**Background**

Many older people who live alone or in care homes can no longer keep a pet. They want something to hold, stroke and talk to. We need a robotic companion puppy: a plush dog that rests on a lap or a bed, answers touch and voice, and does not walk. We are a plush toy maker with our own moulding shop.

**Goals**

- The head turns at least 30° and tilts at least 25° to each side. It goes from straight ahead to either side within 1 s.
- The puppy barks with a moving jaw, twice a second, and blinks. It wags its tail whether or not the head moves. A hand on its body feels a heartbeat.
- It responds to strokes on head, cheeks and back, to a voice and the side it comes from, and to room light.
- It runs at 6 V on household alkaline cells, for at least 5 hours of activity a set.

**Constraints**

- At most 360 mm long, 210 mm wide and 280 mm high; at most 2 kg with cells.
- It bears a hand on the head (50 N) and an arm on the back (100 N).
- Nose, head, tail and paws each take the toy standard's pull of 67 N.
- Head, jaw or tail may be held still at any moment without damage. A finger in the mouth feels no more than 2 N.
- Fluff and hair must stay out of the neck's moving parts.
- The cell cover opens only with a tool. One switch, within a finger's reach, cuts power to every drive.
- 100,000 a year, at a works cost of 30 euros without cells.
- Our moulds take two side slides at most. Coats are closed by hand and are too dear to unpick, so the works must be complete and tested before the coat goes on.

The designer's answer:

**What a lap and a hand ask**

I measure from the floor under the neck: x to the puppy's left, y rearward, z up. The hard cases come from people: a hand leaning on the head, someone lifting the puppy by head or tail, a head held while it turns. Carrying its own head is the easy part.

**Cells first, because they set the trunk**

With everything running the puppy draws about 1 A. Four AA cells of some 2.5 Ah give at best half of it under such a load: 2.5 hours, even if rests bring the average down to 0.5 A. Four D cells weigh about 560 g and would bring the puppy to 2.1 kg. Four C cells hold 7.5 Ah and weigh 280 g. They lie crosswise in the belly at 26.8 mm pitch, in a trunk just under 120 mm wide.

At a steady 1 A the C cells too give only about half of their charge, 3.75 Ah, and last under 4 h. So the controller rests the drives, and holds the average over each minute to 0.5 A. Even that half then lasts 3.75/0.5 = 7.5 h.

I split the torso into left and right halves. With a top and bottom half, the speaker's slots in the chest would need a slide. Here every large opening runs into the parting. All that has a lead sits in the left half, so the right one is a plain cover on six screws.

**Two head movements from one motor**

A second motor for the tilt would ride on the neck and bring its own driver, switch and leads. The price rules it out. Instead, an 18-tooth collar is fixed to the neck case, and a 21-tooth bevel sector on the head rolls round it. A turn of 35° gives 35 × 18/21 = 30° of tilt. The head cannot tilt without turning, which I accept.

A 280-size motor drives two worm stages, 48:1 and 24:1. At 8000 rpm the neck turns at 8000/1152 = 6.9 rpm, or 42°/s, so 35° takes 0.84 s. At 16% efficiency the motor's 2 N mm become 2 × 1152 × 0.16 = 369 N mm; I rate the drive at 0.35 N m. The head weighs about 280 g. With its centre of mass 50 mm from both axes, the worst case is 0.14 N m for the turn plus 0.12 N m through the bevels. The rest is for the fur at the neck.

The worms hold the pose without a brake. A leaf switch marks the middle, and motor current shows the ends, so no encoder is needed.

**Slipping when held, firm when lifted**

The neck motor's stall torque of 13 N mm would put 2.4 N m on the post. So the last wheel drives through six sloped dogs under a 27 N spring. With 30° flanks and a friction angle of 9° they slip at 27/tan 21° × 7.75 mm = 0.55 N m. This also protects the tilt, since a hand tilting the head must turn the post.

A 67 N pull would overcome that spring. A shim and circlip under the case therefore take it, at about 10 MPa on the acetal groove.

A two-piece guard turns with the post and covers collar and sector, with 0.9 mm round the collar. The sector comes out through a slot 7 mm wide.

**One cam for bark and blink**

Jaw and lids share a 130-size motor, a 48:1 worm and a cam with two tracks. The cam rocks through one range for the jaw and another for the lids, so the puppy cannot blink in mid-bark. That saves a motor. A bark needs 264° of cam, or 0.21 s at 1250°/s.

The cam only opens the jaw; a spring shuts it with at most about 27 N mm. That is 0.5 N at the front of the mouth and 1.1 N at 25 mm from the hinge. A second spring holds the jaw against its lever, so a hand can shut it without straining the cam.

**A tail that can be lain on**

The tail must wag while the head is still, so it has its own gearmotor. A crank of 6.2 mm works a lever 20 mm from its pivot: asin(6.2/20) = 18° each way. The tail's spine is a coil spring, which gives way at an estimated 16 N mm. The crank then sees at most 16 × 6.2/13.8 = 7 N mm, against 15 rated.

A 67 N pull acts 19 mm behind the rear bearing and bends the 3 mm hexagon spindle: 67 × 19/2.81 = 453 MPa. Mild steel would bend, so the spindle is 42CrMo4, hardened to 36 HRC.

**Heartbeat**

An off-centre zinc weight on a small motor gives about 2.6 N at 6000 rpm, in short paired bursts. The motor is clamped against the torso wall.

**Shells, gears and coat**

At 100,000 a year the hard plastic pieces are injection moulded. Shells are ABS: 2.5 mm walls in the torso, 2.2 mm in skull and legs. The head frame, which takes every pull on the head, is nylon with 30% glass. Gears are acetal and worms nylon, so the fast pairs are of unlike plastics. The post turns slowly in greased acetal. No tool needs more than two slides. The post's seat for the tilt pin is open to one side at its ends and to the other in its middle, so the two mould halves form it.

Each leg is a half shell on four screws, filled out with foam. A pull at the floor on a hind paw loads the lower two with 67 × 118/33 = 240 N, or 120 N each. Over some 5 mm of full thread that is 3 MPa.

The coat is polyester pile, cut and sewn. Loose folds at neck and tail leave room to move.

**Leads and plugs**

Eleven wires in three looms run through the hollow post. Their largest plug, 6 × 2.8 mm, has a diagonal of 6.6 mm and passes the 6.8 mm bore. Leads that would do harm in each other's sockets get plugs of different series or pin count. Motors, switches, speaker, microphones, pins and screws are bought. Copper foils under the fur sense strokes; a microphone on each side finds the voice, and a light sensor sits in the forehead.

**Order of assembly and service**

The left legs, heartbeat motor and main board go on the left half. The neck drive is built up with the complete head and laid in, then tail, speaker and battery box. The leads are plugged in, the right half closes with its own legs on, and the puppy is tested. Only then does the coat go on; just the chin's fur and the mouth's lining come earlier, with the jaw. Users reach just the cells and the switch, under a belly flap. Any other repair means unpicking a seam.

**Check against the brief**

- Turn and tilt: met, 35° and 30° each way. Time to a side: met by calculation at 6 V, 0.84 s; drag of the fur to be tested. On part-used cells, at 4.8 V, the motor makes about 9500 × 0.8 − 1500 = 6100 rpm: the 30° asked for take 0.94 s, the full 35° 1.1 s. Speed near the end of a set is to be tested.
- Two barks a second: 0.21 s of travel in each 0.5 s; reversals to be tested. Blink and independent wag: met.
- Heartbeat felt through the pile, and response to touch, voice and light: to be tested.
- Five hours: met by calculation, but only with the controller's rests. At an average of 0.5 A five hours take 2.5 Ah, of at least 3.75 Ah; the puppy is calmer for it. To be tested.
- Size: met, about 323 × 190 × 250 mm. Mass: met, about 1.8 kg.
- Hand on the head: to be tested. I estimate that the head frame bears some 122 N; in ABS it would yield near 55 N, a thin margin over 50 N.
- Arm on the back: to be tested.
- 67 N pulls: the post's circlip groove, tail spindle and leg screws hold by calculation: 10, 453 and 3 MPa, where acetal, the hardened steel and ABS in shear bear about 60, 900 and 25. In ABS the head frame would yield before 67 N, so it is made of nylon with 30% glass: at about 100 MPa against 45 for ABS, it reaches some 55 × 100/45 = 122 N. That costs a dearer material and a mould cut to its shrinkage. The head frame, the rest of the neck, the nose's screw in soft PVC, the tail spring's press fit and the seams are to be tested.
- Held parts: the clutch, the jaw's spring and the tail's spine give way. A head forced past its end stops at 38° bypasses the clutch; to be tested.
- Finger in the mouth: met, 1.1 N at 25 mm from the hinge, about as deep as a 12 mm finger fits.
- Fluff: guarded round the collar, but not shown at the sector. Its slot is open on both sides of it and needs a lip or a brush, which isn't in the model yet; to be tested over time, as is wear of the cam's pin in its seats, half ABS and half glass-filled nylon.
- Cell cover: met, with a captive M3 screw. Switch: met, its knob ends 1.6 mm inside the door's outer face; "off" cuts every drive.
- Two slides: met; the tail core needs both, one for each bore. Tested before the coat: met.
- Works cost: not costed, so the 30 euros stay open until moulded pieces, bought parts, coat and assembly are priced. The shared motors, leaf switches and moulded gears serve it.

design.py (build123d, millimetres) builds the pieces and their assembly, and ends with product, the parts list, where each made piece names the folder of its shop programs. Its other words: bodies: what moves as one, the first standing still; joins: how the copies of a body hold; joints: a tree, each at 0 in the pose drawn; loops: pins that close a linkage; couples: gears, screws, belts and cables; followers: pushed along until they touch; springs: their two ends; cables: drawn only; order: each copy with the way it comes from, and how far; show: about six seconds of the product at work; along: threaded on before the wire is fixed; slings: cloth or cord fast to two bodies; bends: pressed aside as the other moves; yearly: how many are made in a year; spec: the ratings, loads, sizes and flows of such a product; turn: leaves its place by turning; drives: what moves each axis; tools: tool points with their payload. Part 1 of 4:

FILE: design.py
"""Companion puppy: a plush animatronic with a turning, tilting head, a barking jaw, eyelids, a wagging tail and a heartbeat."""
import math
from bisect import bisect
from functools import cache
from itertools import accumulate

from build123d import *


# ---------------------------------------------------------------- axes
PIVOT_Z = 154  # the turn and tilt axes cross here, over the origin
LEAN, NOD = 15, 10  # the turn axis leans forward; the tilt axis runs along the muzzle, which points a little up
TURN, TILT = 35, 30
JAW_SWING, LID_SWING = 15, 60
NECK = Pos(0, 0, PIVOT_Z) * Rot(LEAN, 0, 0)  # z along the turn axis, y along the worm shaft
POST = NECK * Rot(0, 0, -TURN)
HEAD = POST * Rot(-LEAN - NOD, 0, 0) * Rot(0, TILT, 0)  # y along the tilt axis

JAW_AT, JAW_OPEN = (-26, 17), 22  # y, z of the hinge in the head; how far the open jaw points down
JAW = Pos(0, *JAW_AT) * Rot(JAW_OPEN, 0, 0)
DRAFT, LONG_DRAFT = 1, 0.6  # of moulded faces; of deep ribs and bores
LEAD_IN = 0.4
FAR = 300
# ---------------------------------------------------------------- the outside
# A sculpted body: its first and last row are its tips (y, z); each row between is a section (y, z of one edge, y, z of the other, half width, fullness).
# A swell (x, y, z, three radii, height) raises or dents it on both sides.
TORSO = ((-26, 94), (-20, 123, -20, 66, 27, 2.1), (1, 153, 1, 40, 45, 2.3), (32, 170, 32, 27, 52, 2.4), (66, 169, 66, 27, 53, 2.6), (102, 161, 102, 30, 53, 2.9),
         (140, 157, 140, 30, 52, 3.1), (176, 155, 176, 30, 52, 3.1), (208, 148, 214, 31, 47, 3.1), (230, 123, 232, 56, 29, 2.2), (236, 92))
TORSO_SWELLS = ((50, 90, 112, 22, 18, 30, 6), (44, 46, 126, 20, 24, 22, 4), (42, 174, 140, 20, 30, 22, 6), (0, 207, 146, 20, 20, 30, 8))  # ribs, shoulder, hip, root of the tail
FORE_AT, FORE_SPLAY = (46, 44), 10
FORELEG = ((2, 138), (20, 129, -15, 128, 11, 2), (35, 102, -28, 100, 20, 2.1), (41, 66, -31, 72, 25, 2.2), (32, 27, -34, 51, 25, 2.2), (0, 5, -45, 41, 23, 2.2), (-30, -7, -59, 38, 26, 2.6),
           (-60, -13, -80, 33, 30, 2.9), (-83, -13, -99, 21, 27, 2.6), (-95, -11, -106, 5, 15, 2.1), (-101, -5))
FORE_SWELLS = ((10, -101, 19, 5, 18, 18, -2),)  # toes
HIND_AT, HIND_SPLAY = (63, 172), 8
HINDLEG = ((3, 158), (31, 146, -26, 149, 18, 2.1), (49, 114, -42, 121, 28, 2.2), (43, 83, -36, 87, 25, 2.2), (44, 54, -20, 62, 23, 2.2), (47, 17, -19, 47, 24, 2.3), (20, -9, -30, 40, 24, 2.6),
           (-20, -13, -46, 34, 25, 2.7), (-44, -13, -61, 21, 21, 2.3), (-54, -11, -64, 5, 12, 2.1), (-60, -5))
HIND_SWELLS = ((8, -61, 19, 5, 16, 16, -2),)
HEAD_ROWS = ((-85, 19), (-82, 30, -83, 5, 16, 2.1), (-73, 37, -75, -5, 27, 2.4), (-59, 45, -60, -10, 35, 2.5), (-51, 63, -46, -20, 44, 2.5), (-38, 85, -33, -32, 53, 2.4), (-12, 97, -12, -38, 57, 2.3),
             (15, 91, 14, -33, 53, 2.3), (37, 72, 36, -16, 39, 2.1), (48, 48, 47, 9, 19, 2), (50, 29))
HEAD_DENTS = ((26, -52, 46, 12, 16, 11, -4),)  # eye sockets
HEAD_SWELLS = (*HEAD_DENTS, (25, -48, 64, 15, 18, 11, 2), (42, -40, 44, 10, 14, 16, 2), (0, -84, 2, 5, 20, 12, -3), (15, -78, 5, 12, 16, 12, 3), (44, -28, 10, 18, 20, 20, 2))  # brows, temples, cleft, flews, cheeks
EAR = ((-22, 19), (-7, 17, -25, 2, 14, 2.1), (11, 2, -15, -12, 23, 2.3), (22, -19, -6, -27, 27, 2.4), (23, -40, -3, -42, 24, 2.3), (17, -56, -2, -56, 15, 2.1), (6, -63))  # y points away from the cheek
EAR_AT = {1: (58, -10, 57, 2, 12), -1: (-61, -10, 55, 0, 12)}
CHIN = ((-58, -27), (-55, -19, -55, -35, 15, 2.1), (-45, -13, -45, -42, 24, 2.4), (-32, -9, -32, -46, 29, 2.7), (-18, -8, -18, -50, 30, 2.7), (-2, -11, -2, -49, 26, 2.3), (5, -29))  # about the jaw's hinge
TAIL = ((10, 62), (19, 56, 2, 56, 10, 2), (25, 42, -2, 42, 15, 2), (25, 25, -6, 25, 17, 2), (20, 7, -13, 8, 17, 2), (12, -8, -12, -6, 12, 2), (0, -14))
PILE, FACE_PILE, CLOTH = 4, 3, 1  # the fur is drawn as a smooth layer of this thickness
BLEND = 5  # where the legs run into the trunk
SOLE = 1
FORE = Pos(*FORE_AT, 0) * Rot(0, 0, FORE_SPLAY)
HIND = Pos(*HIND_AT, 0) * Rot(0, 0, HIND_SPLAY)

BANDANA = ((-28, 88), (-22, 126, -24, 46, 29, 2.1), (0, 157, 0, 4, 49, 2.3), (32, 175, 32, -16, 58, 2.5), (66, 172, 66, -20, 59, 2.7), (102, 160, 102, -8, 54, 2.5), (126, 126, 126, 32, 32, 2.1), (133, 80))  # the shape that it drapes over
BIB = Rot(50, 0, 0)  # z square to the bandana
BIB_EDGE = ((-29, 21), (-41, 43), (-48, 70), (-51, 91), (-51, 114), (-45, 143), (-34, 163), (-15, 176), (10, 178), (34, 168), (48, 146), (53, 120), (50, 94), (42, 70), (30, 51), (19, 38), (4, 28), (-14, 23))  # from its point, all round
BIB_NECK = ((-37, 128), (-35, 105), (-30, 87), (-20, 80), (0, 76), (22, 79), (38, 93), (45, 120), (41, 146), (24, 162), (0, 165), (-19, 157), (-32, 144))
BIB_ENDS = (4, 150)  # the gap between its ends, and the y from which it runs back. They close behind the neck with hook-and-loop tape, which is not drawn
BIB_LOW = 36

# The panels of the fur end at these outlines (y, z in the body; x, z in the face); their seams lie under the pile
NECK_CUT = ((-70, 100), (-15, 113), (0, 121), (20, 132), (38, 146), (50, 160), (55, 190), (-70, 190))
BELLY_CUT = ((85, -20), (85, 54), (260, 54), (260, -20))
FLAP = 35  # half the width of the belly flap
NAPE, NAPE_LOW = 26, -16  # the seam behind the ears; the lower edge of the back of the head
MOUTH = ((0, 3), (4, -1), (11, -4.5), (20, -5.5), (27, -8), (30.5, -16), (30.5, -30), (24, -50))  # from the peak of the lip
LIP, THROAT = ((13, -21.5), (19, -16), (26, 0), (26, 10)), -6  # the trough in the chin, and its rear edge
# Neck and throat close the fur between coat and head. They are sewn together round the neck guard, and make a deep fold that lets the head turn and tilt; its gathers are not drawn
COLLAR = Pos(0, 0, PIVOT_Z) * Rot(36, 0, 0)  # z square to the coat's neck edge
NECK_EDGE = ((0, -41), (13, -39.5), (22.5, -36), (31, -29), (36.5, -19.5), (41.5, -4.5), (43, 11), (41, 26), (34.5, 37), (25, 45), (15, 47.5), (0, 48))
NECK_HOLE, NECK_TOP, NECK_SEAM = ((0, -12), 44), -24.5, 4  # it is laid round the guard, and closed by hand in front
THROAT_GAP, THROAT_FRONT = (-5, 39, -8, FAR), -14  # round the guard; its front edge lies under the chin
MOUTH_LINING = ((0, -54), (11, -51), (20, -42), (26, -28), (26, -14), (23, -3.8), (3, -3.8), (3, -21))
TAIL_SLIT = ((5, 4), (10, 0), (30, 10), (9, 30))  # in the rump, about the tail's root
TAIL_HEM = ((-25, 27), (0, 20), (30, 4))
TAIL_CUT = (*TAIL_HEM, (30, -20), (-25, -20))
TAIL_CUFF = (*TAIL_HEM, (14, 2), *TAIL_SLIT[1::-1], (5.5, 7.5), (0, 11.5), (-5, 14.5), (-25, 20))  # a loose fold between the sock and the rump, which lets the tail wag; its gathers are not drawn
EYE_AT, EYE_D, EYE_SHOWS = (30, -40, 47), 16.6, (12.5, 11.5)
NOSE_AT, NOSE_SEAT = (0, 26), -74
NOSE = ((0, 10), (7, 9), (11.5, 5), (11.5, -1), (8.5, -6.5), (3.5, -10), (0, -11))
NOSE_ROWS = ((0, 1.05), (5, 1.03), (9, 1), (12, 0.96), (15, 0.85), (17, 0.68), (18.5, 0.4), (19, 0.12))  # height, scale of the outline
NOSTRIL_AT, NOSTRIL_D, NOSTRIL_FLOOR = (5.5, -1.5), 4.6, 13.5
NOSE_PEG, NOSE_TUCK = (-10.1, 2), (-70.7, 36.1, 22)  # z and diameter; y, z and radius of the edge where the fur turns in over the nose
NOSE_GROOVE = ((-18.3, 0), (-17.4, -3.5), (-15.6, -6.6), (-12.5, -9.2), (-9, -10.8), (-9, -16), (-24, -16), (-24, 0))
TONGUE = ((-63, -23), (-60, -20.5, -60, -24, 7, 2.2), (-53, -18.7, -53, -22.8, 11, 2.4), (-40, -17.5, -40, -21.7, 12, 2.5), (-26, -17.5, -26, -21.7, 11.5, 2.5), (-15, -18, -15, -21.6, 9, 2.4), (-11, -20))
TONGUE_GROOVE = (-13.3, 10)  # z and diameter of the round that is taken out of its middle

# ---------------------------------------------------------------- bought parts
PLAY = 0.25  # of a moulded journal, on the diameter
PRESS = 0.04
SCREW, LONG_SCREW, SMALL_SCREW = (2.6, 10, 4.9, 2.16), (2.6, 12, 4.9, 2.16), (2.2, 6.5, 4.2, 1.83)  # thread, length, head, its height
PILOT, SMALL_PILOT, CLEAR, SMALL_CLEAR = 2.1, 1.8, 2.9, 2.4
BOSS, SMALL_BOSS, GRIP, BOSS_CORE = 6.2, 5, 9, 3.2  # round a pilot hole; the pilot's depth; the hole that cores out the rest of a long boss
WELL, WELL_BOSS, WELL_FLOOR = 5.4, 8.6, 2.2  # a deep seat for a screw's head
PIN, SHORT_PIN, TILT_PIN = 3, 28, 40
HEX = 3  # worm shaft and tail spindle, across flats
MOTOR_SHAFT = 2
BIG_MOTOR = (24.2, 18.3, 30.8, 6, 3.5, 10, 8, 2)  # size 280: can, flats, length, end cap, tabs, shaft, boss, its height
SMALL_MOTOR = (20.1, 15.1, 25, 5, 3, 9, 6.1, 1.6)  # size 130
GEARMOTOR, GEARMOTOR_SHAFT = (12, 10, 9, 15), (3, 2.5, 10)  # N20: width, flats, gearbox, can; shaft, over its flat, length
SLIDER, SLIDER_PINS, SLIDER_LEGS, SLIDER_RUN, SLIDER_LEVER = (10.6, 4.4, 4.5), (-3, -1, 1, 3), (-5.1, 5.1), 4, (2, 1.5, 4)
SPEAKER_D, SPEAKER_OPEN, SPEAKER_H, SPEAKER_PADS = 40, 34.8, 5.5, (1.7, -12.4, -4.3)
MIC_D, MIC_H, MIC_PADS = 6, 2.7, 1.1
CELL_D, CELL_L = 26.2, 50  # IEC LR14
BOARD, FOIL = 1.6, 0.1
WIRE, POWER_WIRE, HARNESS = 0.9, 1.3, 2.2
PLUG_PITCH = {"XH": 2.5, "PH": 2, "ZH": 1.5}  # JST's keyed plugs for 3, 2 and 1 A; leads that would do harm in each other's sockets differ in series or pin count
CLIP_GROOVE, SHIM = (11.5, 1.1), 1  # DIN 471 for a shaft of 12; DIN 988
DOOR_THREAD, DOOR_SCREW_L, INSERT, RETAINER = 3, 10, (4, 4), (6, 0.5)  # ISO 7045 M3; its brass insert and its retaining washer: outside, length. The insert's knurl of 4.4 melts into the hole, and is not drawn
TONGUE_WASHER = (8, 2.7, 0.8)  # ISO 7093 M2.5

# Leaf switch: x runs along the leaves from the root of the long one, and y points at the cam
LEAF_BASE, LEAF_HIGH = (-7, 0, -2.5, 1.5), 5.5
LEAF, LEAF_WIDE, LEAF_L, LEAF_TAGS = 0.15, 3, (18, 10), 4
LEAF_GAP, LEAF_STROKE = 0.6, 13  # the leaves meet 3.5 +- 1.5 degrees from rest, and then bend on together as far as this

# ---------------------------------------------------------------- torso and legs
SHELL, WALL, SHELL_DRAFT = 3.8, 2.5, 0.026  # the shells lie this deep under the fur
LIP_HIGH = 2
SHELL_NECK = ((-70, 96), (-15, 109), (1, 117), (22, 128), (41, 142), (54, 158), (59, 190), (-70, 190))
TORSO_SCREWS = ((80, 148), (125, 143), (20, 47), (66, 44), (219, 100), (215, 72))
FORE_SCREWS = ((-7, 110, -0.4), (12, 108, 3.7), (20, 68, 2.9), (-12, 68, -4.6))  # y, z and the seat's x, in the leg
HIND_SCREWS = ((-18, 118, -19.8), (28, 118, -15.7), (24, 85, -14.2), (-12, 85, -18))
LEG_SEAT, LEG_WALL, FLANK = 3, 2.2, 49  # a foreleg's core stays outside this x
LEG_SOCKET, LEG_WEB, WEB_GAP = 1.2, 1.3, 2  # the cup that locates each boss; the webs that tie the four bosses into a box, and how far they stay off the seats
FORE_ACCESS = ((19, 44), (-25, 47))  # a driver reaches the torso's screws through these
FORE_FILL = ((60, 0), (60, 24), (8, 34), (-8, 46), (-19, 60), (-20, 92), (-120, 92), (-120, 0))  # the foam fills each leg as far as it stands clear of the torso
HIND_FILL, FILL_GAP = ((60, 0), (60, 160), (-80, 160), (-80, 0)), 0.5
SPEAKER_AT, BAFFLE, GRILLE = (-24.5, -66), (-26.5, -23), (13, 2.5, 6, 5)  # y, z in the neck's frame; slots: half length, width, pitch, count
BULKHEAD = (60, 61.6, -43)  # y, y and lower edge in the neck's frame: it stiffens the back and shuts the torso off behind the neck
MAIN_AT, MAIN, MAIN_HOLES = (10, 117, 104), (68, 50), (60, 42)  # in the left half, like all that has a lead; its sockets face the open side
HEART_AT, HEART_RIBS, HEART_SCREWS, HEART_CLAMP = (33, 100, 97), (6, 18), (12, 15), (8, 38, 2.2)
HEART_PAD, HEART_SQUEEZE = (12, 8, 2), 0.6
CLAMP_X = HEART_AT[0] - SMALL_MOTOR[1] / 2 - HEART_PAD[2] + HEART_SQUEEZE
HARNESS_GRIP = (58, 57.5)  # y, z: the two halves close round the harnesses here
WEIGHT_R, WEIGHT_T, WEIGHT_GAP = 7, 4.5, 3.5
MAIN_PLUGS = {"battery": (-17, -19, 0, 2, "XH"), "neck motor": (28, 11, 90, 2, "PH"), "speaker": (28, 1, 90, 2, "ZH"), "centre": (28, -9, 90, 2, "ZH"), "mode": (-28, -9, 90, 3, "PH"), "tail": (-28, 1, 90, 2, "PH"),
              "back": (8, 20, 0, 2, "ZH"), "heart": (-17, 20, 0, 2, "PH")}  # keyed sockets: x, y on the board, turn, pins, series
MAIN_LOOMS = {"motor": (20, -20, 0, 2), "touch": (11, -20, 0, 4), "sound": (-1, -20, 0, 5)}  # of 1 mm pitch: the largest plug is 6 x 2.8, and passes the bore of the post
BACK_FOIL, BACK_SPOT = (13, 50), (5.3, 11)  # width, length; row and angle on the torso

# ---------------------------------------------------------------- battery box
CELL_Y, CELL_Z = [101.5 + 26.8 * k for k in range(4)], 55.4
BAY_X, BAY_Y, BAY_MOUTH, BAY_ROOF, BAY_WALL = 28.8, (88.1, 195.3), 42, 71.5, 2
BAY_SIDE, BAY_LEAN, BAY_TABS, BAY_TAB = 31.4, 0.5, (108, 175), (12, 38)
BELLY = (31.8, 79, 213)  # the opening in the torso
DECK, DOOR_SCREW, DOOR_EAR, DOOR_T = (26, 210, 47), (12, 203), (7, 5), 2.5  # the deck lies back from the door, and leaves a finger room round the slider
DOOR_TABS, DOOR_TAB, STIRRUP = (-12, 12), (5, 81), (3.5, 2.5, 1.8)  # x; half width and tip; the bar's width and thickness, its cheeks
DOOR_BOSS, RETAINER_ROOM = (10, 10), (7, 3.5)  # diameter, height
SWITCH_AT, SWITCH_BOARD, SWITCH_HOLES, SWITCH_PADS = (-11, 204, 54.8), (28, 11), 10.5, ((-2.6, 3.4), (0, 3.4), (2.6, 3.4))
KNOB_SIZE, KNOB_FLANGE = (5, 6, 9), (11.6, 8, 1)  # the slider; its flange is trapped behind the deck
STRIP, STRIP_BEND, FINGER_WIDE, FINGER_FREE = 0.3, 1.2, 6, 7  # a free finger stands so many degrees further in: 4 N on a cell of 50, 2.5 N on one of 48.6
FINGER = ((24, -0.15), (27.4, -0.15), (24.9, -16.1), (27.8, -20.6))  # x, z under the roof
FOOT, FOOT_PEG, PEG_D = (17, 24, 10), (20.5, 7), 2.5  # a screw in line with each finger, and a peg beside it
SINGLE, BRIDGE = (0,), ((CELL_Y[0] - CELL_Y[1]) / 2, (CELL_Y[1] - CELL_Y[0]) / 2)  # the cells that a contact serves
FOOT_BOSS = 7  # over the roof, for the screws of the contacts
DOOR_RIBS, DOOR_RIB = (-16, -8, 0, 8, 16), (1.6, 4.2)  # x; width and depth
CELL_STOPS, CELL_STOP = (24.1, 25.4), (6.5, 1.6, 6)  # x of the ribs at a cell's plus shoulder and at its minus end; their y beside its axis, thickness, and reach below it

# ---------------------------------------------------------------- neck gearbox, in the neck's frame
FINE, COARSE, BACKLASH = 0.6, 1, 0.2  # modules; backlash in modules
FINE_TEETH, CLUTCH_TEETH, COLLAR_TEETH, SECTOR_TEETH = 48, 24, 18, 21  # collar to sector as tilt to turn
MOTOR_WORM, MOTOR_WORM_L, MOTOR_WORM_GAP = 6.2, 17, 2.3
NECK_WORM, NECK_WORM_L, WORM_JOURNAL = 11, 18, 6
FINE_CENTRES = (FINE * FINE_TEETH + MOTOR_WORM) / 2
SHAFT_X, SPLIT = (COARSE * CLUTCH_TEETH + NECK_WORM) / 2, -72  # the worm shaft lies in the split of the case
NECK_MOTOR_AT = (4.3, 30, SPLIT + FINE_CENTRES)
CASE = ((-24, -15.5), (26, -15.5), (35, 2), (35, 53), (-33, 53), (-33, 2))  # inside
CASE_TOP, CASE_FLOOR, CASE_WALL = -41.8, -90.2, 2.4
CASE_SCREWS = ((-32.5, -10), (34.5, -10), (-24, 58.5), (28, 58.5))
CASE_PEGS, CASE_PEG = (12, 44), 6
HUB, WHEEL_FACE = 7, 3.5
SADDLES = ((-10.4, WORM_JOURNAL), (10.4, WORM_JOURNAL), (36, HUB), (23.4, 4.5))  # y, journal; the last only keeps the wheel in mesh
MOTOR_RIBS = (-3, -18)
SHAFT_Y, SHAFT_POSE = (-14.5, 40), CLUTCH_TEETH * TURN % 360
LEAD_NOTCH = (-12, 5)  # x and width, in the split of the rear wall: the leads are laid in with their plugs on
BEVELS = 90 - LEAN - NOD  # between the axes of collar and sector
COLLAR_CONE = math.degrees(math.atan2(math.sin(math.radians(BEVELS)), SECTOR_TEETH / COLLAR_TEETH + math.cos(math.radians(BEVELS))))
TOWER_TOP, TOWER_BEARING, COLLAR_FOOT, TOWER_D = -20.5, -24.5, -33, 34.6
POST_D, POST_JOURNAL, POST_FLANGE, POST_END, POST_BORE, POST_FLATS = 12, 14, 18, -94.5, 6.8, 11
POST_FORK, POST_HUB, POST_HUB_L, POST_SLOT = (3.2, -17), 8, 12.1, 8
CLUTCH_Z, CLUTCH_H, CLUTCH_SEAT, DOG_RING_H, DOG_RING_R = -75.5, 7, 3.5, 6.4, 9
DOG, DOG_H, DOG_RAMP, DOGS = (7.3, 8.2, 1.2), 1.2, 30, 6  # radii and half width at the top
CLIP_Z = CLUTCH_Z - DOG_RING_H - CLIP_GROOVE[1]
KEEPER_Z = CASE_FLOOR - 0.2 - SHIM - CLIP_GROOVE[1]  # a shim and a circlip under the case take a pull on the head
LUG, STOP_R, STOP_END, STOP_SPARE = (4, 12, 4), (9.4, 11.5), -1.5, 3  # the post's lug: half width, reach, height; its stops on the collar
CENTRE_SWITCH_AT, CENTRE_LOBE = (-10, 15.5, -81.8), (12.5, 127, 147)  # the lobe: radius, from, to. It takes the leaf 1.5 past the point where it closes
CLUTCH_SPRING = (17, 1.6, 7, 57)  # outside, wire, active coils, free length: 27 N on the dogs
GUARD_R, GUARD_Z, GUARD_WALL = 18.2, (-35, -15.9), 1.5  # inside; its hem, and the underside of its lid
GUARD_HOOD, GUARD_SCREW, GUARD_COLLAR = (20.8, 18.7, 25.8), (-11.5, -12), 16  # radius, front and rear of the room for the sector; y, z; on the post, over the lid

# ---------------------------------------------------------------- tail, in the neck's frame
TAIL_AT = (0, 194, -62)
LEVER_Y, LEVER_T, LEVER_HUB, LEVER_RIBS, LEVER_REACH = 150, 3, 25, (155, 185), 20
CRANK_R, CRANK_PIN, CRANK_Y, CRANK_T, CRANK_HUB, CRANK_POSE = 6.2, 3.5, 156, 2.5, 6, -120
TAIL_MOTOR_AT = (0, CRANK_Y + CRANK_HUB + 1.6, TAIL_AT[2] - LEVER_REACH)
SPINE_Y, STEM, STUB = 10, (7, 5, 14.5), (1.5, 7)  # the stem's width, depth and height; the spring's seat, and the stub that it grips
TAIL_SPRING, TAIL_SPRING_L = (9, 1.2, 19, 33), 32  # outside, wire, active coils, free length: 16 N mm when the tail is held, 470 MPa when it is folded flat
TAIL_HUB, TAIL_COLLAR, LEVER_SEAT = (-12.5, 12.5), (9, 2.2), 9  # y to y; the collar inside the rear bearing takes a pull on the tail
TAIL_NOTCH, TAIL_STOP = (-7, 20, -5, 20), 11  # y, y, z, z of the opening in the rump; the collar that bears on its front edge takes a push, and keeps the lever on the crank's pin
SEAT, SEAT_CORE = 8, 2.4  # the length of a press seat; the hole that cores out the hub behind it
SPRING_SEAT = STEM[2] + STUB[0]
TAIL_SWING = math.degrees(math.asin(CRANK_R / LEVER_REACH))
TAIL_POSE = math.degrees(math.atan2(-CRANK_R * math.sin(math.radians(CRANK_POSE)), LEVER_REACH - CRANK_R * math.cos(math.radians(CRANK_POSE))))
TAIL_ROOT = NECK * Pos(TAIL_AT)

# ---------------------------------------------------------------- head, in the head's frame
SKULL, SKULL_WALL, SKULL_PARTING, SKULL_LOW = 2.8, 2.2, -13, -10
NAPE_ARCH = ((12, 31.5), (25, 27), (33, 19.5), (40, 9), (80, 9), (80, -60))
PALATE = (30, 3.5, -31)  # half width, height, rear edge
SKULL_SCREWS = ((40, 20), (31, 73))
EYE_WINDOW = 23
HEAD_FOIL, FACET = 16, 0.8
CHEEK_SPOT, CROWN_SPOT = (5.1, 100), (7.3, 0)  # row, angle
SENSOR_AT, SENSOR_SEAT = (0, 78), -32  # it looks out through the knit backing of the fur
MIC_AT, MIC_SEAT, BOOT = (38, 38), 18, (8, 4.2)
FRAME_Y, EYE_FRAME_Y, TILT_PLATE_Y = (-16.2, -14), (-35, -33), (22.5, 25)
FRAME = ((0, -5.5), (6, -5.5), (14, 8), (45, 15), (45, 25), (35.5, 72), (33, 77.5), (0, 77.5))
FRAME_WINDOW, FRAME_RIB = (-7.2, 7.2, 38.5, 63.5), (35, 1.6, 9)  # the ribs beside the tilt plate's bosses: outer end, thickness, height
EYE_FRAME = ((0, 11.5), (15, 11.5), (25, 23), (25, 38), (36, 41), (36, 53), (15, 73), (0, 73))
EYE_FRAME_WINDOW = ((-9.3, 24), (-3.5, 24), (-3.5, 29), (4.5, 29), (8, 36), (8, 65), (-9.3, 65))
EYE_FRAME_SCREWS = ((21, 27), (-21, 27), (-9, 69.5))
TILT_PLATE, TILT_SCREWS = ((0, -8), (9, -8), (24.6, 14), (24.6, 21), (5, 38), (0, 38)), (21, 17)
TILT_BOSS, HARNESS_FORK = 7.8, (14.4, 5.8, 28)
SECTOR_Y, SECTOR_HALF, SECTOR_RIM = 19.5, 51, 11
CAM_AT = (JAW_AT[0], 51)
HEAD_MOTOR_AT = (0, FRAME_Y[1], CAM_AT[1] - FINE_CENTRES)
CHEEKS, CHEEK_Z, END_FLOAT = (12, 14.2), (11.5, 62), 0.15  # the walls that carry the pins; side play of what turns between them
CAM_W, BARK, BLINK = 4.5, 110, (170, 260)  # degrees of the cam: from jaw open to jaw shut; from lids open to lids shut. Between the two it dwells
REST = 132  # in the dwell: here the home switch opens
JAW_CAM_POCKET = ((-10.4, -4.6), (-10, 0), (-4, 3.6), (-0.5, 0), (-3.5, -4.8))
JAW_WALL, JAW_FRONT, TRAY_Z, TRAY = (-2.8, -0.4), -3.6, -22.5, ((0, -51), (10, -50), (21, -36), (22, -1))
JAW_BACK, JAW_FORK = ((24, -26), (24, -13), (11.7, -8), (11.7, 0), (8.9, 0), (8.9, -4.4)), 8.9
JAW_LEVER = ((2.2, 0), (2.2, 1), (-5, 1), (-5, 22), (-3, 25), (-3, 35), (-8.75, 35), (-8.75, 0))
JAW_SPUR = ((8.75, 0), (8.75, 4.2), (10, 6), (10, 11), (5.5, 11), (5.5, 0))  # the arm for its spring
JAW_HEEL = (8.75, -12, 2)  # half width, lower end and rear face of the lever's heel, on which the jaw lies
HINGE_GAP, HEEL_SPRING, HEEL_SPRING_FREE = (2.2, 5.5), (2.3, 0.6, 3.5, 10), 40  # x to x between the lever's knuckles; mean radius, wire, turns and legs of the torsion spring there; its preload in degrees: 18 N mm
TONGUE_STEM, STEM_SEAT, STEM_PILOT = (0, -18), -25.3, 5.9  # x, y; z of its washer's seat under the tray; depth for its screw
JAW_KNOB, JAW_CUP, KNOB = (7.5, 9), (25, -45), 4.2  # x, z on the jaw lever; z and floor of the cup in the eye frame
LID_R, LID_AXLE, LID_ARM, LID_NOSE, LID_EDGE = (8.8, 9.9), 3.5, 6, 2.8, 30
LID_LEAD = 10  # the nose lies so many degrees ahead of the lids' rear edge: their cam stays 0.9 clear of the worm
LID_CRANK, LID_FINGER, LID_SPRING_X, LID_SPRING_Z = (9, 11.7), (2.3, 7), 17.2, 41.6
LID_GUIDE = (2.2, 16)  # the rod inside the spring: tip and length
LIDS = Pos(0, *EYE_AT[1:]) * Rot(90 - LID_EDGE, 0, 0)
HOME_SWITCH_AT = (7.15, -15.2, 65)  # the lids' cam takes its leaf 1.6 past the point where it closes
HEAD_BOARD_AT, HEAD_BOARD, HEAD_BOARD_HOLES = (0, -9, 59), (54, 28), 23
HEAD_PLUGS = {"motor": (0, -10, 0, 3, "PH"), "left mic": (-20, -10, 0, 2, "PH"), "right mic": (20, -10, 0, 2, "PH"), "home": (-4, 10, 0, 2, "PH"), "light": (4, 10, 0, 2, "ZH"),
              "left cheek": (-20, 10, 0, 2, "PH"), "right cheek": (20, 10, 0, 2, "PH")}  # the crown's foil shares the socket of the right cheek; the motor's middle pin is empty
HEAD_LOOMS = {"motor": (-8, -10, 0, 2), "touch": (-16, 0, 90, 4), "sound": (16, -2, 90, 5)}
RETURN_SPRING = 4  # outside
JAW_SPRING, LID_SPRING = (0.4, 8, 17), (0.3, 14, 33)  # wire, active coils, free length


# ================================================================ plain features
def point(axis, u, v, h):
    """The point at h along an axis and at u, v across it (x: y, z; y: x, z; z: x, y)."""
    return Vector({"x": (h, u, v), "y": (u, h, v), "z": (u, v, h)}[axis])


def polar(r, angle):
    return r * math.cos(math.radians(angle)), r * math.sin(math.radians(angle))


def slope(angle):
    return math.tan(math.radians(angle))


def rect(u0, u1, v0, v1):
    return (u0, v0), (u1, v0), (u1, v1), (u0, v1)


def about(at, wide, high):
    return rect(at[0] - wide / 2, at[0] + wide / 2, at[1] - high / 2, at[1] + high / 2)


def both_sides(half):
    """An outline or a pattern, from its +x half."""
    return (*half, *((-u, v) for u, v in half[::-1] if u))


def grown(outline, by):
    """An outline moved outward all round."""
    corners = [complex(*p) for p in outline]
    way = math.copysign(1, sum((a.conjugate() * b).imag for a, b in zip(corners, corners[1:] + corners[:1])))
    out = []
    for a, b, c in zip(corners[-1:] + corners, corners, corners[1:] + corners[:1]):
        m, n = (-1j * way * (q - p) / abs(q - p) for p, q in ((a, b), (b, c)))
        moved = b + by * (m + n) / (1 + (m * n.conjugate()).real)
        out.append((moved.real, moved.imag))
    return out


def block(x0, x1, y0, y1, z0, z1):
    return Solid.make_box(x1 - x0, y1 - y0, z1 - z0, Plane((x0, y0, z0)))


def boss(axis, at, d, tip, root, draft=DRAFT):
    """A boss, pin or hole along an axis: d across at its tip, and growing toward its root by the draft."""
    plane, long = Plane(point(axis, *at, tip), z_dir=point(axis, 0, 0, root - tip)), abs(root - tip)
    return Solid.make_cone(d / 2, d / 2 + long * slope(draft), long, plane) if draft else Solid.make_cylinder(d / 2, long, plane)


def pad(axis, outline, tip, root, draft=DRAFT, r=0):
    """A plate, rib or pocket along an axis: the outline at its tip, with corners of radius r, growing toward its root by the draft."""
    def rim(h, by):
        face = Face(Wire.make_polygon([point(axis, *p, h) for p in grown(outline, by)]))
        return face.fillet_2d(r, face.vertices()) if r else face

    if not draft:
        return Solid.extrude(rim(tip, 0), point(axis, 0, 0, root - tip))
    return Solid.make_loft([rim(tip, 0).outer_wire(), rim(root, abs(root - tip) * slope(draft)).outer_wire()], ruled=True)


def prism(axis, outline, r=0):
    """An outline drawn right through."""
    return pad(axis, outline, -FAR, FAR, 0, r)


def bore(axis, at, d, mouth, end):
    """A straight hole with a lead-in at its mouth."""
    return boss(axis, at, d, mouth, end, 0).fuse(boss(axis, at, d, mouth + math.copysign(LEAD_IN, end - mouth), mouth, 45))


def pilot(axis, at, d, mouth, end):
    """A moulded hole for a tapping screw: d across at its middle, with draft and a lead-in."""
    taper = abs(end - mouth) * slope(LONG_DRAFT)
    return boss(axis, at, d - taper, end, mouth, LONG_DRAFT).fuse(boss(axis, at, d + taper, mouth + math.copysign(LEAD_IN, end - mouth), mouth, 45))


def ball(at, d):
    return Solid.make_sphere(d / 2, Plane(at, z_dir=(1, 0, 0)))


def facing(axis, at, h, way):
    """The place at h along an axis, with its z that way."""
    return Plane(point(axis, *at, h), z_dir=point(axis, 0, 0, way)).location


# ================================================================ sculpted bodies
def closed_spline(values):
    """A smooth closed curve through tuples of numbers, one step apart."""
    n, ctrl = len(values), list(values)
    for _ in range(30):
        ctrl = [tuple((6 * v - a - b) / 4 for v, a, b in zip(values[k], ctrl[k - 1], ctrl[(k + 1) % n])) for k in range(n)]

    def at(u):
        k, t = math.floor(u), u % 1
        weights = ((1 - t) ** 3, 3 * t**3 - 6 * t * t + 4, -3 * t**3 + 3 * t * t + 3 * t + 1, t**3)
        return [sum(w * ctrl[(k + i - 1) % n][j] for i, w in enumerate(weights)) / 6 for j in range(len(values[0]))]

    return at


def normal_of(surface, u, v):
    a = [p - q for p, q in zip(surface(u + 0.004, v), surface(u - 0.004, v))]
    b = [p - q for p, q in zip(surface(u, v + 0.004), surface(u, v - 0.004))]
    n = [a[2] * b[1] - a[1] * b[2], a[0] * b[2] - a[2] * b[0], a[1] * b[0] - a[0] * b[1]]
    return [c / math.hypot(*n) for c in n]


@cache
def surface_of(rows, swells):
    """The point at row u and angle v of a sculpted body."""
    mids = rows[1:-1]
    curve = cache(closed_spline([(*rows[0], 0, 2), *((r[0], r[1], r[4], r[5]) for r in mids), (*rows[-1], 0, 2), *((r[2], r[3], -r[4], r[5]) for r in mids[::-1])]))

    def plain(u, v):
        (ya, za, half, n), (yb, zb, _, _) = curve(u), curve(-u)
        c, s, n = math.cos(v), math.sin(v), max(n, 2)
        r = (abs(c) ** n + abs(s) ** n) ** (-1 / n)
        return [half * r * s, (ya + yb) / 2 + (ya - yb) / 2 * r * c, (za + zb) / 2 + (za - zb) / 2 * r * c]

    def swollen(u, v):
        p = plain(u, v)
        rise = sum(h * math.exp(-(((p[0] - side * x) / a) ** 2 + ((p[1] - y) / b) ** 2 + ((p[2] - z) / c) ** 2)) for x, y, z, a, b, c, h in swells for side in ((1, -1) if x else (1,)))
        return [a + rise * b for a, b in zip(p, normal_of(plain, u, v))]

    return cache(swollen if swells else plain)


def sections(rows, depth, swells, draft, along, angles):
    """Both tips of a sculpted body and the points of its sections, depth below its surface. draft (per x, per y, y of the parting) sinks them further away from a mould's parting."""
    surface, last, quarter = surface_of(rows, swells), len(rows) - 1, math.pi / 2

    def under(u, v):
        p = surface(u, v)
        sunk = depth + draft[0] * abs(p[0]) + draft[1] * (p[1] - draft[2])
        return Vector(*(a - sunk * n for a, n in zip(p, normal_of(surface, u, v))))

    fine = [0.01 + (last - 0.02) * k / 100 for k in range(101)]
    marks = [[(surface(u, v), normal_of(surface, u, v)) for v in (0, quarter, 2 * quarter)] for u in fine]
    run = [0, *accumulate(sum(math.dist(p, q) + 20 * math.dist(m, n) for (p, m), (q, n) in zip(a, b)) for a, b in zip(marks, marks[1:]))]  # sections lie closer where it curves
    spots = [(bisect(run, s := run[-1] * k / along) - 1, s) for k in range(1, along)]
    stations = [fine[i] + (fine[i + 1] - fine[i]) * (s - run[i]) / (run[i + 1] - run[i]) for i, s in spots]
    first, end = ((under(u, quarter) + under(u, -quarter)) / 2 for u in (fine[0], fine[-1]))
    return first, [[under(u, math.radians(v)) for v in angles] for u in stations], end


@cache
def sculpt(rows, depth=0, swells=(), half=False, draft=(0, 0, 0), along=40, around=18):
    """A symmetric body as a solid, or its +x half."""
    first, grid, end = sections(rows, depth, swells, draft, along, [180 * k / around for k in range(around + 1)])
    side = Face.make_surface_from_array_of_points([[first] * (around + 1), *grid, [end] * (around + 1)], tol=0.03, min_deg=3, max_deg=3)
    body = Solid(Shell([side, Face(Wire([e for e in side.edges() if e.length > 1])) if half else side.mirror(Plane.YZ)]))
    return body if body.volume > 0 else Solid(body.wrapped.Reversed())


def limb(rows, depth, swells=(), along=40, around=32, seam=135):
    """A body lofted through closed sections, to be blended into another."""
    first, grid, end = sections(rows, depth, swells, (0, 0, 0), along, [seam + 360 * k / around for k in range(around)])
    return Solid.make_loft([Vertex(*first), *(Wire([Edge.make_spline(ring, periodic=True, parameters=list(range(around + 1)))]) for ring in grid), Vertex(*end)])


def blended(trunk, branch, radius):
    """The branch grown onto the trunk, with a fillet all round its root."""
    whole = trunk.fuse(branch)
    on = lambda body, edge: min(f.distance_to(edge @ 0.5) for f in body.faces()) < 0.05
    return whole.fillet(radius, [e for e in whole.edges() if e.length > 0.5 and on(branch, e) and on(trunk, e)])


def creased(trunk, branch, depth):
    """A branch that meets the trunk at a seam; under the fur the crease is round."""
    return blended(trunk, branch, depth + 0.1) if depth else trunk.fuse(branch)


@cache
def trunk_body(depth, half=True):
    """The trunk, or its left half, with the left legs."""
    body = sculpt(TORSO, depth, TORSO_SWELLS, half, along=48, around=24)
    body = blended(body, limb(FORELEG, depth, FORE_SWELLS).moved(FORE), BLEND + depth)
    return blended(body, sculpt(HINDLEG, depth, HIND_SWELLS, around=20).moved(HIND), BLEND + depth)


def ear_place(side):
    *root, flop, turn = EAR_AT[side]
    return Pos(root) * Rot(0, -side * flop, 0) * Rot(0, 0, -(90 + turn) * side)


@cache
def head_body(depth):
    """The head with both ears."""
    body = sculpt(HEAD_ROWS, depth, HEAD_SWELLS, along=48, around=32)
    for side in (1, -1):
        body = creased(body, limb(EAR, depth, along=28, around=28).moved(ear_place(side)), depth)
    return body


# ================================================================ fur and cloth
def smooth(axis, outline, h, corner=False):
    """A flat face inside a curve through the points; with a corner at the first, or none."""
    points = [point(axis, *p, h) for p in outline]
    return Face(Wire([Edge.make_spline(points + points[:1]) if corner else Edge.make_spline(points, periodic=True)]))


def smooth_prism(axis, outline, corner=False):
    return Solid.extrude(smooth(axis, outline, -FAR, corner), point(axis, 0, 0, 2 * FAR))


def beyond(axis, h, way=1):
    """All that lies on that side of h."""
    return pad(axis, rect(-FAR, FAR, -FAR, FAR), h, h + way * FAR, 0)


def body_openings(less=0):
    return [prism("x", grown(NECK_CUT, -less)), prism("x", grown(BELLY_CUT, -less)), TAIL_ROOT * prism("x", grown(TAIL_SLIT, -less))]


def face_openings(less=0):
    eyes = [Solid.extrude(Face(Wire([Edge.make_ellipse(EYE_SHOWS[0] / 2 - less, EYE_SHOWS[1] / 2 - less, Plane((side * EYE_AT[0], -FAR, EYE_AT[2]), (1, 0, 0), (0, 1, 0)))])), (0, 2 * FAR, 0)) for side in (1, -1)]
    return [*eyes, Pos(0, 0, NOSE_AT[1]) * smooth_prism("y", grown(both_sides(NOSE), -less)), smooth_prism("y", grown(both_sides(MOUTH), -less), corner=True)]


@cache
def head_fur():
    return head_body(0).cut(head_body(FACE_PILE))


@cache
def make_body_fur_left():
    with BuildPart() as fur:
        add(trunk_body(0))
        add(trunk_body(PILE), mode=Mode.SUBTRACT)
        add([beyond("z", SOLE, -1), *body_openings()], mode=Mode.SUBTRACT)
    return fur.part


def belly_body(depth):
    return sculpt(TORSO, depth, TORSO_SWELLS, along=48, around=24)


def hock_body(depth):
    """Under the belly the hind leg meets the trunk at a seam."""
    return creased(belly_body(depth), sculpt(HINDLEG, depth, HIND_SWELLS, around=20).moved(HIND), depth)


@cache
def make_hind_paw_fur_left():
    with BuildPart() as fur:
        add(hock_body(0))
        add(hock_body(PILE), mode=Mode.SUBTRACT)
        add(block(FLAP, FAR, BELLY_CUT[1][0], FAR, SOLE, BELLY_CUT[1][1]), mode=Mode.INTERSECT)
    return fur.part


def other_side(piece):
    with BuildPart() as right:
        add(piece.mirror(Plane.YZ))
    return right.part


def make_body_fur_right():
    return other_side(make_body_fur_left())


def make_hind_paw_fur_right():
    return other_side(make_hind_paw_fur_left())


def make_belly_flap():
    with BuildPart() as flap:
        add(belly_body(0))
        add(belly_body(PILE), mode=Mode.SUBTRACT)
        add(pad("x", BELLY_CUT, -FLAP, FLAP, 0), mode=Mode.INTERSECT)
    return flap.part


def section_of(body, axis, h):
    return (body & Face(Wire.make_polygon([point(axis, *p, h) for p in rect(-FAR, FAR, -FAR, FAR)]))).faces()[0]


def sole(rows, swells):
    with BuildPart() as cloth:
        extrude(section_of(sculpt(rows, 0, swells, around=20), "z", SOLE), SOLE, dir=(0, 0, -1))
    return cloth.part


def make_fore_sole():
    return sole(FORELEG, FORE_SWELLS)


def make_hind_sole():
    return sole(HINDLEG, HIND_SWELLS)


def face_tucks():
    """Where an opening meets the fur at a slant, its edge is turned in: over the nose, and on both sides of the throat."""
    *edge, r = NOSE_TUCK
    x = MOUTH[-2][0] + 2.7
    cheek = block(x - 5, x, -45, NAPE + 5, -45, -16.5).cut(Solid.extrude(section_of(sculpt(HEAD_ROWS, 0, HEAD_SWELLS, along=48, around=32), "x", x), (-6, 0, -1.5)))
    return [Pos(0, *edge) * Rot(52, 0, 0) * boss("y", (0, r), 2 * r, -16, 6, 0), cheek, cheek.mirror(Plane.YZ)]


def make_face_fur():
    with BuildPart() as fur:
        add(head_fur())
        add([beyond("y", NAPE), *face_openings()], mode=Mode.SUBTRACT)
        add(face_tucks(), mode=Mode.SUBTRACT)
    return fur.part


def make_nape_fur():
    with BuildPart() as fur:
        add(head_fur())
        add(block(-FAR, FAR, NAPE, FAR, NAPE_LOW, FAR), mode=Mode.INTERSECT)
    return fur.part


def neck_body(depth):
    head = HEAD * sculpt(HEAD_ROWS, -depth, HEAD_SWELLS, along=48, around=32)
    return block(-80, 80, -80, 80, -60, NECK_TOP - depth).cut(COLLAR.inverse() * prism("x", grown(NECK_CUT, depth)), COLLAR.inverse() * head)


def neck_outline(wider=0):
    return smooth_prism("z", grown(both_sides(NECK_EDGE), wider)).cut(boss("z", NECK_HOLE[0], NECK_HOLE[1] - 2 * wider, -FAR, FAR, 0), prism("z", grown(rect(-NECK_SEAM / 2, NECK_SEAM / 2, -FAR, 0), -wider)))


def make_neck_fur():
    with BuildPart() as fur:
        add(neck_body(0))
        add(neck_body(FACE_PILE), mode=Mode.SUBTRACT)
        add(neck_outline(), mode=Mode.INTERSECT)
    return fur.part


def throat_gap(less=0):
    return pad("z", grown(rect(*THROAT_GAP), -less), -FAR, 0, 0, r=21 - less)


def make_throat_fur():
    half = max(x for x, _ in MOUTH)
    with BuildPart() as fur:
        add(head_fur())
        add(block(-half, half, THROAT_FRONT, FAR, -FAR, NAPE_LOW), mode=Mode.INTERSECT)
        add(throat_gap(), mode=Mode.SUBTRACT)
    return fur.part


def chin_trough(less=0):
    return prism("y", grown(both_sides(LIP), -less), r=8 - less)


def make_chin_fur():
    with BuildPart() as fur:
        add(sculpt(CHIN, along=24))
        add(sculpt(CHIN, FACE_PILE, along=24), mode=Mode.SUBTRACT)
        add([beyond("y", THROAT), chin_trough()], mode=Mode.SUBTRACT)
    return fur.part


def make_mouth_lining():
    with BuildPart() as lining:
        add(pad("z", both_sides(MOUTH_LINING), TRAY_Z, TRAY_Z + CLOTH, 0, r=2))
    return lining.part


def tail_body(depth):
    return sculpt(TAIL, depth, along=28, around=14)


def leaning_tail(depth):
    return Rot(0, TAIL_POSE, 0) * tail_body(depth)


def make_tail_fur():
    with BuildPart() as fur:
        add(leaning_tail(0))
        add([leaning_tail(PILE), prism("x", TAIL_CUT)], mode=Mode.SUBTRACT)
    return fur.part


def make_tail_cuff():
    with BuildPart() as fur:
        add(leaning_tail(0))
        add(leaning_tail(PILE), mode=Mode.SUBTRACT)
        add(prism("x", TAIL_CUFF), mode=Mode.INTERSECT)
    return fur.part


def tail_socket():
    return boss("z", (0, SPINE_Y), TAIL_SPRING[0] - 0.4, SPRING_SEAT + TAIL_SPRING_L, SPRING_SEAT, LONG_DRAFT)


def make_tail_filling():
    """It fills the sock, and caps the end of the spring."""
    with BuildPart() as foam:
        add(tail_body(PILE))
        add([beyond("z", SPRING_SEAT + 2, -1), tail_socket()], mode=Mode.SUBTRACT)
    return foam.part


def bandana_body(depth):
    return BIB.inverse() * sculpt(BANDANA, depth)


def bandana_outline(wider=0, tighter=0):
    return smooth_prism("z", grown(BIB_EDGE, wider), corner=True).cut(smooth_prism("z", grown(BIB_NECK, -tighter)), prism("z", rect(wider - BIB_ENDS[0] / 2, BIB_ENDS[0] / 2 - wider, BIB_ENDS[1], FAR)))

def make_bandana():
    with BuildPart() as cloth:
        add(bandana_body(0))
        add([bandana_body(CLOTH), beyond("z", BIB_LOW, -1)], mode=Mode.SUBTRACT)
        add(bandana_outline(), mode=Mode.INTERSECT)
    return cloth.part


# ================================================================ eyes, nose and tongue
def make_eye():
    back = EYE_AT[1] - EYE_FRAME_Y[0]
    with BuildPart() as eye:
        Sphere(EYE_D / 2)
        add(beyond("z", back, -1), mode=Mode.SUBTRACT)
        add(boss("z", (0, 0), 11.2, 3.5, back), mode=Mode.SUBTRACT)
        add(boss("z", (0, 0), SMALL_BOSS - 0.4, back, 4))
        add(pilot("z", (0, 0), SMALL_PILOT + 0.1, back, 3.5), mode=Mode.SUBTRACT)  # polycarbonate takes a wider pilot
    return eye.part


def nose_body(rows):
    return Solid.make_loft([smooth("y", [(x * size, z * size) for x, z in both_sides(NOSE)], -high).outer_wire() for high, size in rows])


def make_nose():
    top, nostrils = NOSE_ROWS[-1][0], both_sides((NOSTRIL_AT,))
    with BuildPart() as nose:
        add(nose_body(NOSE_ROWS))
        add(nose_body(((-1, 0.8), (5, 0.78), (9, 0.76), (12, 0.7))), mode=Mode.SUBTRACT)
        add([boss("y", (0, 0), BOSS - 1, 0, -13), boss("y", (0, NOSE_PEG[0]), NOSE_PEG[1], SKULL_WALL, 0)])  # the screw's boss, and a peg that clocks it
        add(pilot("y", (0, 0), PILOT, 0, -12), mode=Mode.SUBTRACT)
        for x, z in nostrils:
            add(boss("y", (x, z), NOSTRIL_D, -NOSTRIL_FLOOR, -top, 12), mode=Mode.SUBTRACT)
        add([pad("x", NOSE_GROOVE, 0, side * 1.5, -45) for side in (1, -1)], mode=Mode.SUBTRACT)  # the groove down its middle
    return nose.part


def make_tongue():
    """Its stem passes through the jaw, and takes a screw and a washer from below."""
    with BuildPart() as tongue:
        add(sculpt(TONGUE, along=36, around=16))
        add(boss("y", (0, TONGUE_GROOVE[0]), TONGUE_GROOVE[1], -FAR, FAR, 0), mode=Mode.SUBTRACT)
        add(pad("z", rect(-20, 20, MOUTH_LINING[0][1] - 0.5, 0), TRAY_Z + CLOTH, TRAY_Z - 4, 45), mode=Mode.SUBTRACT)  # the flat by which it is glued
        add(boss("z", TONGUE_STEM, SMALL_BOSS, STEM_SEAT, TRAY_Z + CLOTH + 0.5))
        add(pilot("z", TONGUE_STEM, SMALL_PILOT, STEM_SEAT, STEM_SEAT + STEM_PILOT), mode=Mode.SUBTRACT)
    return tongue.part


# ================================================================ torso and legs
def torso_body(depth):
    """The +x half of the torso, depth under the outside of its shells."""
    return sculpt(TORSO, SHELL + depth, half=True, draft=(SHELL_DRAFT, 0, 0), along=48, around=24)


def torso_notches():
    """The openings in a torso half; all are open toward the parting."""
    reach, wide, pitch, count = GRILLE
    slots = [NECK * pad("x", about((BAFFLE[0] - 14, SPEAKER_AT[1] + pitch * (k - count // 2)), 24, wide), reach, -3) for k in range(count)]
    return [pad("x", SHELL_NECK, 60, -3), pad("x", rect(*BELLY[1:], 20, 55), BELLY[0], -3), TAIL_ROOT * pad("x", rect(*TAIL_NOTCH), 6, -3), *slots]


def pilot_holes(axis, at, mouth, end):
    """A pilot hole, and the hole that cores out its boss from the far side."""
    grip = mouth + math.copysign(GRIP, end - mouth)
    return [pilot(axis, at, PILOT, mouth, grip), boss(axis, at, BOSS_CORE, grip, end)]


def well_holes(axis, at, mouth, end):
    """A screw's clearance hole, and the deep seat for its head."""
    floor = mouth + math.copysign(WELL_FLOOR, end - mouth)
    return [boss(axis, at, CLEAR, mouth, floor, 0), boss(axis, at, WELL, floor, end)]


def leg_seats(side=1):
    """Where the legs' screws pass through the torso: z points out."""
    turned = lambda at, splay: Pos(side * at[0], at[1], 0) * Rot(0, 0, side * splay)
    return [turned(at, splay) * facing("x", (y, z), side * x, side) for at, splay, screws in ((FORE_AT, FORE_SPLAY, FORE_SCREWS), (HIND_AT, HIND_SPLAY, HIND_SCREWS)) for y, z, x in screws]


def spot_on(rows, swells, spot, depth, side=1):
    """A flat place on a sculpted body, depth under its surface: z points out."""
    surface, at = surface_of(rows, swells), (spot[0], side * math.radians(spot[1]))
    p, n = Vector(surface(*at)), Vector(normal_of(surface, *at))
    return Plane(p - n * depth(p), Vector(0, 1, 0).cross(n), n).location


def back_spot():
    return spot_on(TORSO, (), BACK_SPOT, lambda p: SHELL + SHELL_DRAFT * abs(p.X) + 0.4)


def torso_rim(depth):
    return torso_body(depth).faces().filter_by(GeomType.PLANE)[0]


def torso_rebate(more=0):
    return Solid.extrude(torso_rim(1.2 - more).cut(torso_rim(WALL + 0.3)), (LIP_HIGH + 0.2 + more, 0, 0))


def leg_recesses():
    """At each leg screw: the cup for the leg's boss outside, and the flat for the screw's head inside."""
    return [seat * boss("z", (0, 0), BOSS + 0.1, 0, 4, 20) for seat in leg_seats()], [seat * boss("z", (0, 0), 6.5, -LEG_SEAT, -LEG_SEAT - 4, 20) for seat in leg_seats()]


def torso_half(side, ribs, holes):
    """A torso half, built at +x, with what both have. ribs grow from its wall."""
    case_side = (max if side > 0 else min)(x for x, _ in CASE) * side + CASE_WALL
    z, (_, motor_y, motor_z), (wide, flats, gears, can) = TAIL_AT[2], TAIL_MOTOR_AT, GEARMOTOR
    gearbox = pad("y", about((0, motor_z), flats + 0.1, wide + 0.1), motor_y - 0.05, motor_y + gears + can, 0)
    shared = [NECK * pad("x", rect(*BAFFLE, -120, -20), 0, 60, 0.5), NECK * pad("x", rect(*BULKHEAD, 20), 0, 60, LONG_DRAFT),
              pad("x", about(HARNESS_GRIP, 1.6, 10), 0, 60, LONG_DRAFT).cut(pad("x", about(HARNESS_GRIP, 4, HARNESS + 0.1), 1.5 * HARNESS + 0.1, -1)),
              *(NECK * pad("x", rect(rib - 1, rib + 1, z - 8, z + 30), 0, 60, LONG_DRAFT) for rib in LEVER_RIBS),
              *(NECK * pad("x", about((at, motor_z), thick, wide + 6), 0, 60, 0.5) for at, thick in ((motor_y + 0.1, 2.4), (motor_y + gears + 0.9, 1.6))),  # the tail motor's cradle
              *(NECK * boss("x", (peg, SPLIT), CASE_PEG + 2.4, case_side, 60) for peg in CASE_PEGS), *(NECK * boss("x", (peg, SPLIT), CASE_PEG - 0.2, case_side - CASE_WALL, case_side) for peg in CASE_PEGS),
              *(pad("x", about((tab, BAY_ROOF + BAY_WALL / 2), BAY_TAB[0] + 4, BAY_WALL + 4), BAY_SIDE + 0.2, 60) for tab in BAY_TABS)]
    seats = [NECK * boss("y", (0, SPEAKER_AT[1]), SPEAKER_OPEN, BAFFLE[0] - 1, SPEAKER_AT[0], 0), NECK * boss("y", (0, SPEAKER_AT[1]), SPEAKER_D + 0.2, SPEAKER_AT[0], BAFFLE[1] + 1, 0),
             *(NECK * boss("y", (0, z), HUB + PLAY, rib - 2, rib + 3, 0) for rib in LEVER_RIBS),
             NECK * (gearbox & beyond("y", motor_y + gears + 0.05, -1)), NECK * (gearbox & boss("y", (0, motor_z), wide + 0.1, motor_y, FAR, 0)), NECK * boss("y", (0, motor_z), 4.4, motor_y - 2, motor_y, 0),
             *(NECK * boss("x", (peg, SPLIT), BOSS_CORE, case_side - CASE_WALL, 60) for peg in CASE_PEGS),
             *(pad("x", about((tab, BAY_ROOF + BAY_WALL / 2), BAY_TAB[0] + 0.1, BAY_WALL + 0.1), BAY_TAB[1] + 3, BAY_SIDE) for tab in BAY_TABS)]
    spots = [(seat, *(seat * Pos(0, 0, -LEG_SEAT / 2)).position) for seat in leg_seats()]
    cups, lands = leg_recesses()
    with BuildPart() as half:
        add(torso_body(0))
        add([boss("x", (y, z), 9.5, x + 5, x - 6, 5) & seat * beyond("z", LEG_SOCKET, -1) for seat, x, y, z in spots])
        add(torso_body(WALL).cut(*shared, *ribs, *(boss("x", (y, z), 8.5, x - 4, x + 6, 5) & seat * beyond("z", -LEG_SEAT) for seat, x, y, z in spots)), mode=Mode.SUBTRACT)
        add([*cups, *lands], mode=Mode.SUBTRACT)
        add([boss("x", (y, z), CLEAR + 0.4, x - 3, x + 3, 0) for _, x, y, z in spots], mode=Mode.SUBTRACT)
        if side > 0:  # the lip, and its rebate
            extrude(torso_rim(1.4).cut(torso_rim(WALL)), LIP_HIGH, dir=(-1, 0, 0))
        else:
            add(torso_rebate(), mode=Mode.SUBTRACT)
        add([*torso_notches(), *seats], mode=Mode.SUBTRACT)
        add(holes, mode=Mode.SUBTRACT)
    return half.part


def heart_screws():
    return [(HEART_AT[1] + HEART_SCREWS[0], HEART_AT[2] + way * HEART_SCREWS[1]) for way in (1, -1)]


def main_screws():
    return [(MAIN_AT[1] + u * MAIN_HOLES[0] / 2, MAIN_AT[2] + v * MAIN_HOLES[1] / 2) for u in (1, -1) for v in (1, -1)]


def make_torso_left():
    x, y, z = HEART_AT
    can, flats, long = SMALL_MOTOR[:3]
    bed = boss("y", (x, z), can + 0.1, y, y + long, 0) & beyond("x", x + flats / 2, -1)
    cradle = [*(pad("x", about((y + rib, z), 1.8, can + 6), x, 60).cut(bed) for rib in HEART_RIBS), *(pad("x", about((end, z), 1.8, 8), x + 4, 60) for end in (y - 1.1, y + long + 1.1))]
    screws = [*((at, 0) for at in TORSO_SCREWS), *((at, CLAMP_X) for at in heart_screws()), *((at, MAIN_AT[0]) for at in main_screws())]
    foil_seat = back_spot() * pad("z", about((0, 0), 2 * BACK_FOIL[0], BACK_FOIL[1] + 2), 0, 3, 30) & beyond("x", LIP_HIGH + 1.3)
    return torso_half(1, [*(boss("x", at, BOSS, tip, 60) for at, tip in screws), *cradle], [*(hole for at, tip in screws for hole in pilot_holes("x", at, tip, 60)), foil_seat, back_lead_notch()])


def make_torso_right():
    """A plain cover: nothing in it has a lead."""
    return other_side(torso_half(-1, [boss("x", at, WELL_BOSS, 0, 60) for at in TORSO_SCREWS], [hole for at in TORSO_SCREWS for hole in well_holes("x", at, 0, 60)]))


def back_lead_notch():
    at = back_spot().position
    return pad("x", about((at.Y, at.Z), 4, 12), at.X, -3)


def leg_body(rows, depth):
    """The outer half of a leg, depth under the outside of its core, down to the sole."""
    floor = SOLE + depth
    return sculpt(rows, PILE + depth, half=True, draft=(SHELL_DRAFT, 0, 0), around=20) & prism("y", ((-10, floor - 10 * slope(DRAFT)), (60, floor + 60 * slope(DRAFT)), (60, FAR), (-10, FAR)))


def flank_room():
    """What the torso takes up, in a foreleg's frame."""
    return FORE.inverse() * beyond("x", FLANK, -1)


def leg_web(a, b):
    """The wall from one of a leg's bosses to the next."""
    way = complex(*b[:2]) - complex(*a[:2])
    corners = [complex(*p[:2]) + side * 0.5j * LEG_WEB * way / abs(way) for p, side in ((a, 1), (b, 1), (b, -1), (a, -1))]
    return pad("x", [(c.real, c.imag) for c in corners], max(a[2], b[2]) + WEB_GAP, 40, 0.5)


def leg_core(rows, screws, cuts=()):
    """A half shell. Four bosses and their webs make a box that carries it on the torso."""
    outside = beyond("x", 0.5).cut(leg_body(rows, LEG_WALL / 2))
    with BuildPart() as core:
        add(leg_body(rows, 0))
        add([leg_body(rows, LEG_WALL), *cuts], mode=Mode.SUBTRACT)
        for screw, following in zip(screws, screws[1:] + screws[:1]):
            add(boss("x", screw[:2], BOSS, screw[2], 40, LONG_DRAFT).cut(outside))
            add(leg_web(screw, following).cut(outside))
        for y, z, x in screws:
            add(pilot_holes("x", (y, z), x, 40), mode=Mode.SUBTRACT)
    return core.part


@cache
def make_foreleg_core_left():
    return leg_core(FORELEG, FORE_SCREWS, [flank_room(), *(boss("x", at, 8.4, 0, 40) for at in FORE_ACCESS)])


@cache
def make_hindleg_core_left():
    return leg_core(HINDLEG, HIND_SCREWS)


def make_foreleg_core_right():
    return other_side(make_foreleg_core_left())


def make_hindleg_core_right():
    return other_side(make_hindleg_core_left())


def leg_filling(rows, place, outline, cuts=()):
    """Foam that fills out the inner side of a leg. It is hollowed for the torso on both sides, so that left and right are one piece."""
    flank = place.inverse() * torso_body(-FILL_GAP)
    with BuildPart() as foam:
        add(sculpt(rows, PILE + LEG_WALL, around=20))
        add(prism("x", outline), mode=Mode.INTERSECT)
        for cut in (beyond("z", SOLE + LEG_WALL, -1), flank, flank.mirror(Plane.YZ), *cuts):
            add(cut, mode=Mode.SUBTRACT)
    return foam.part
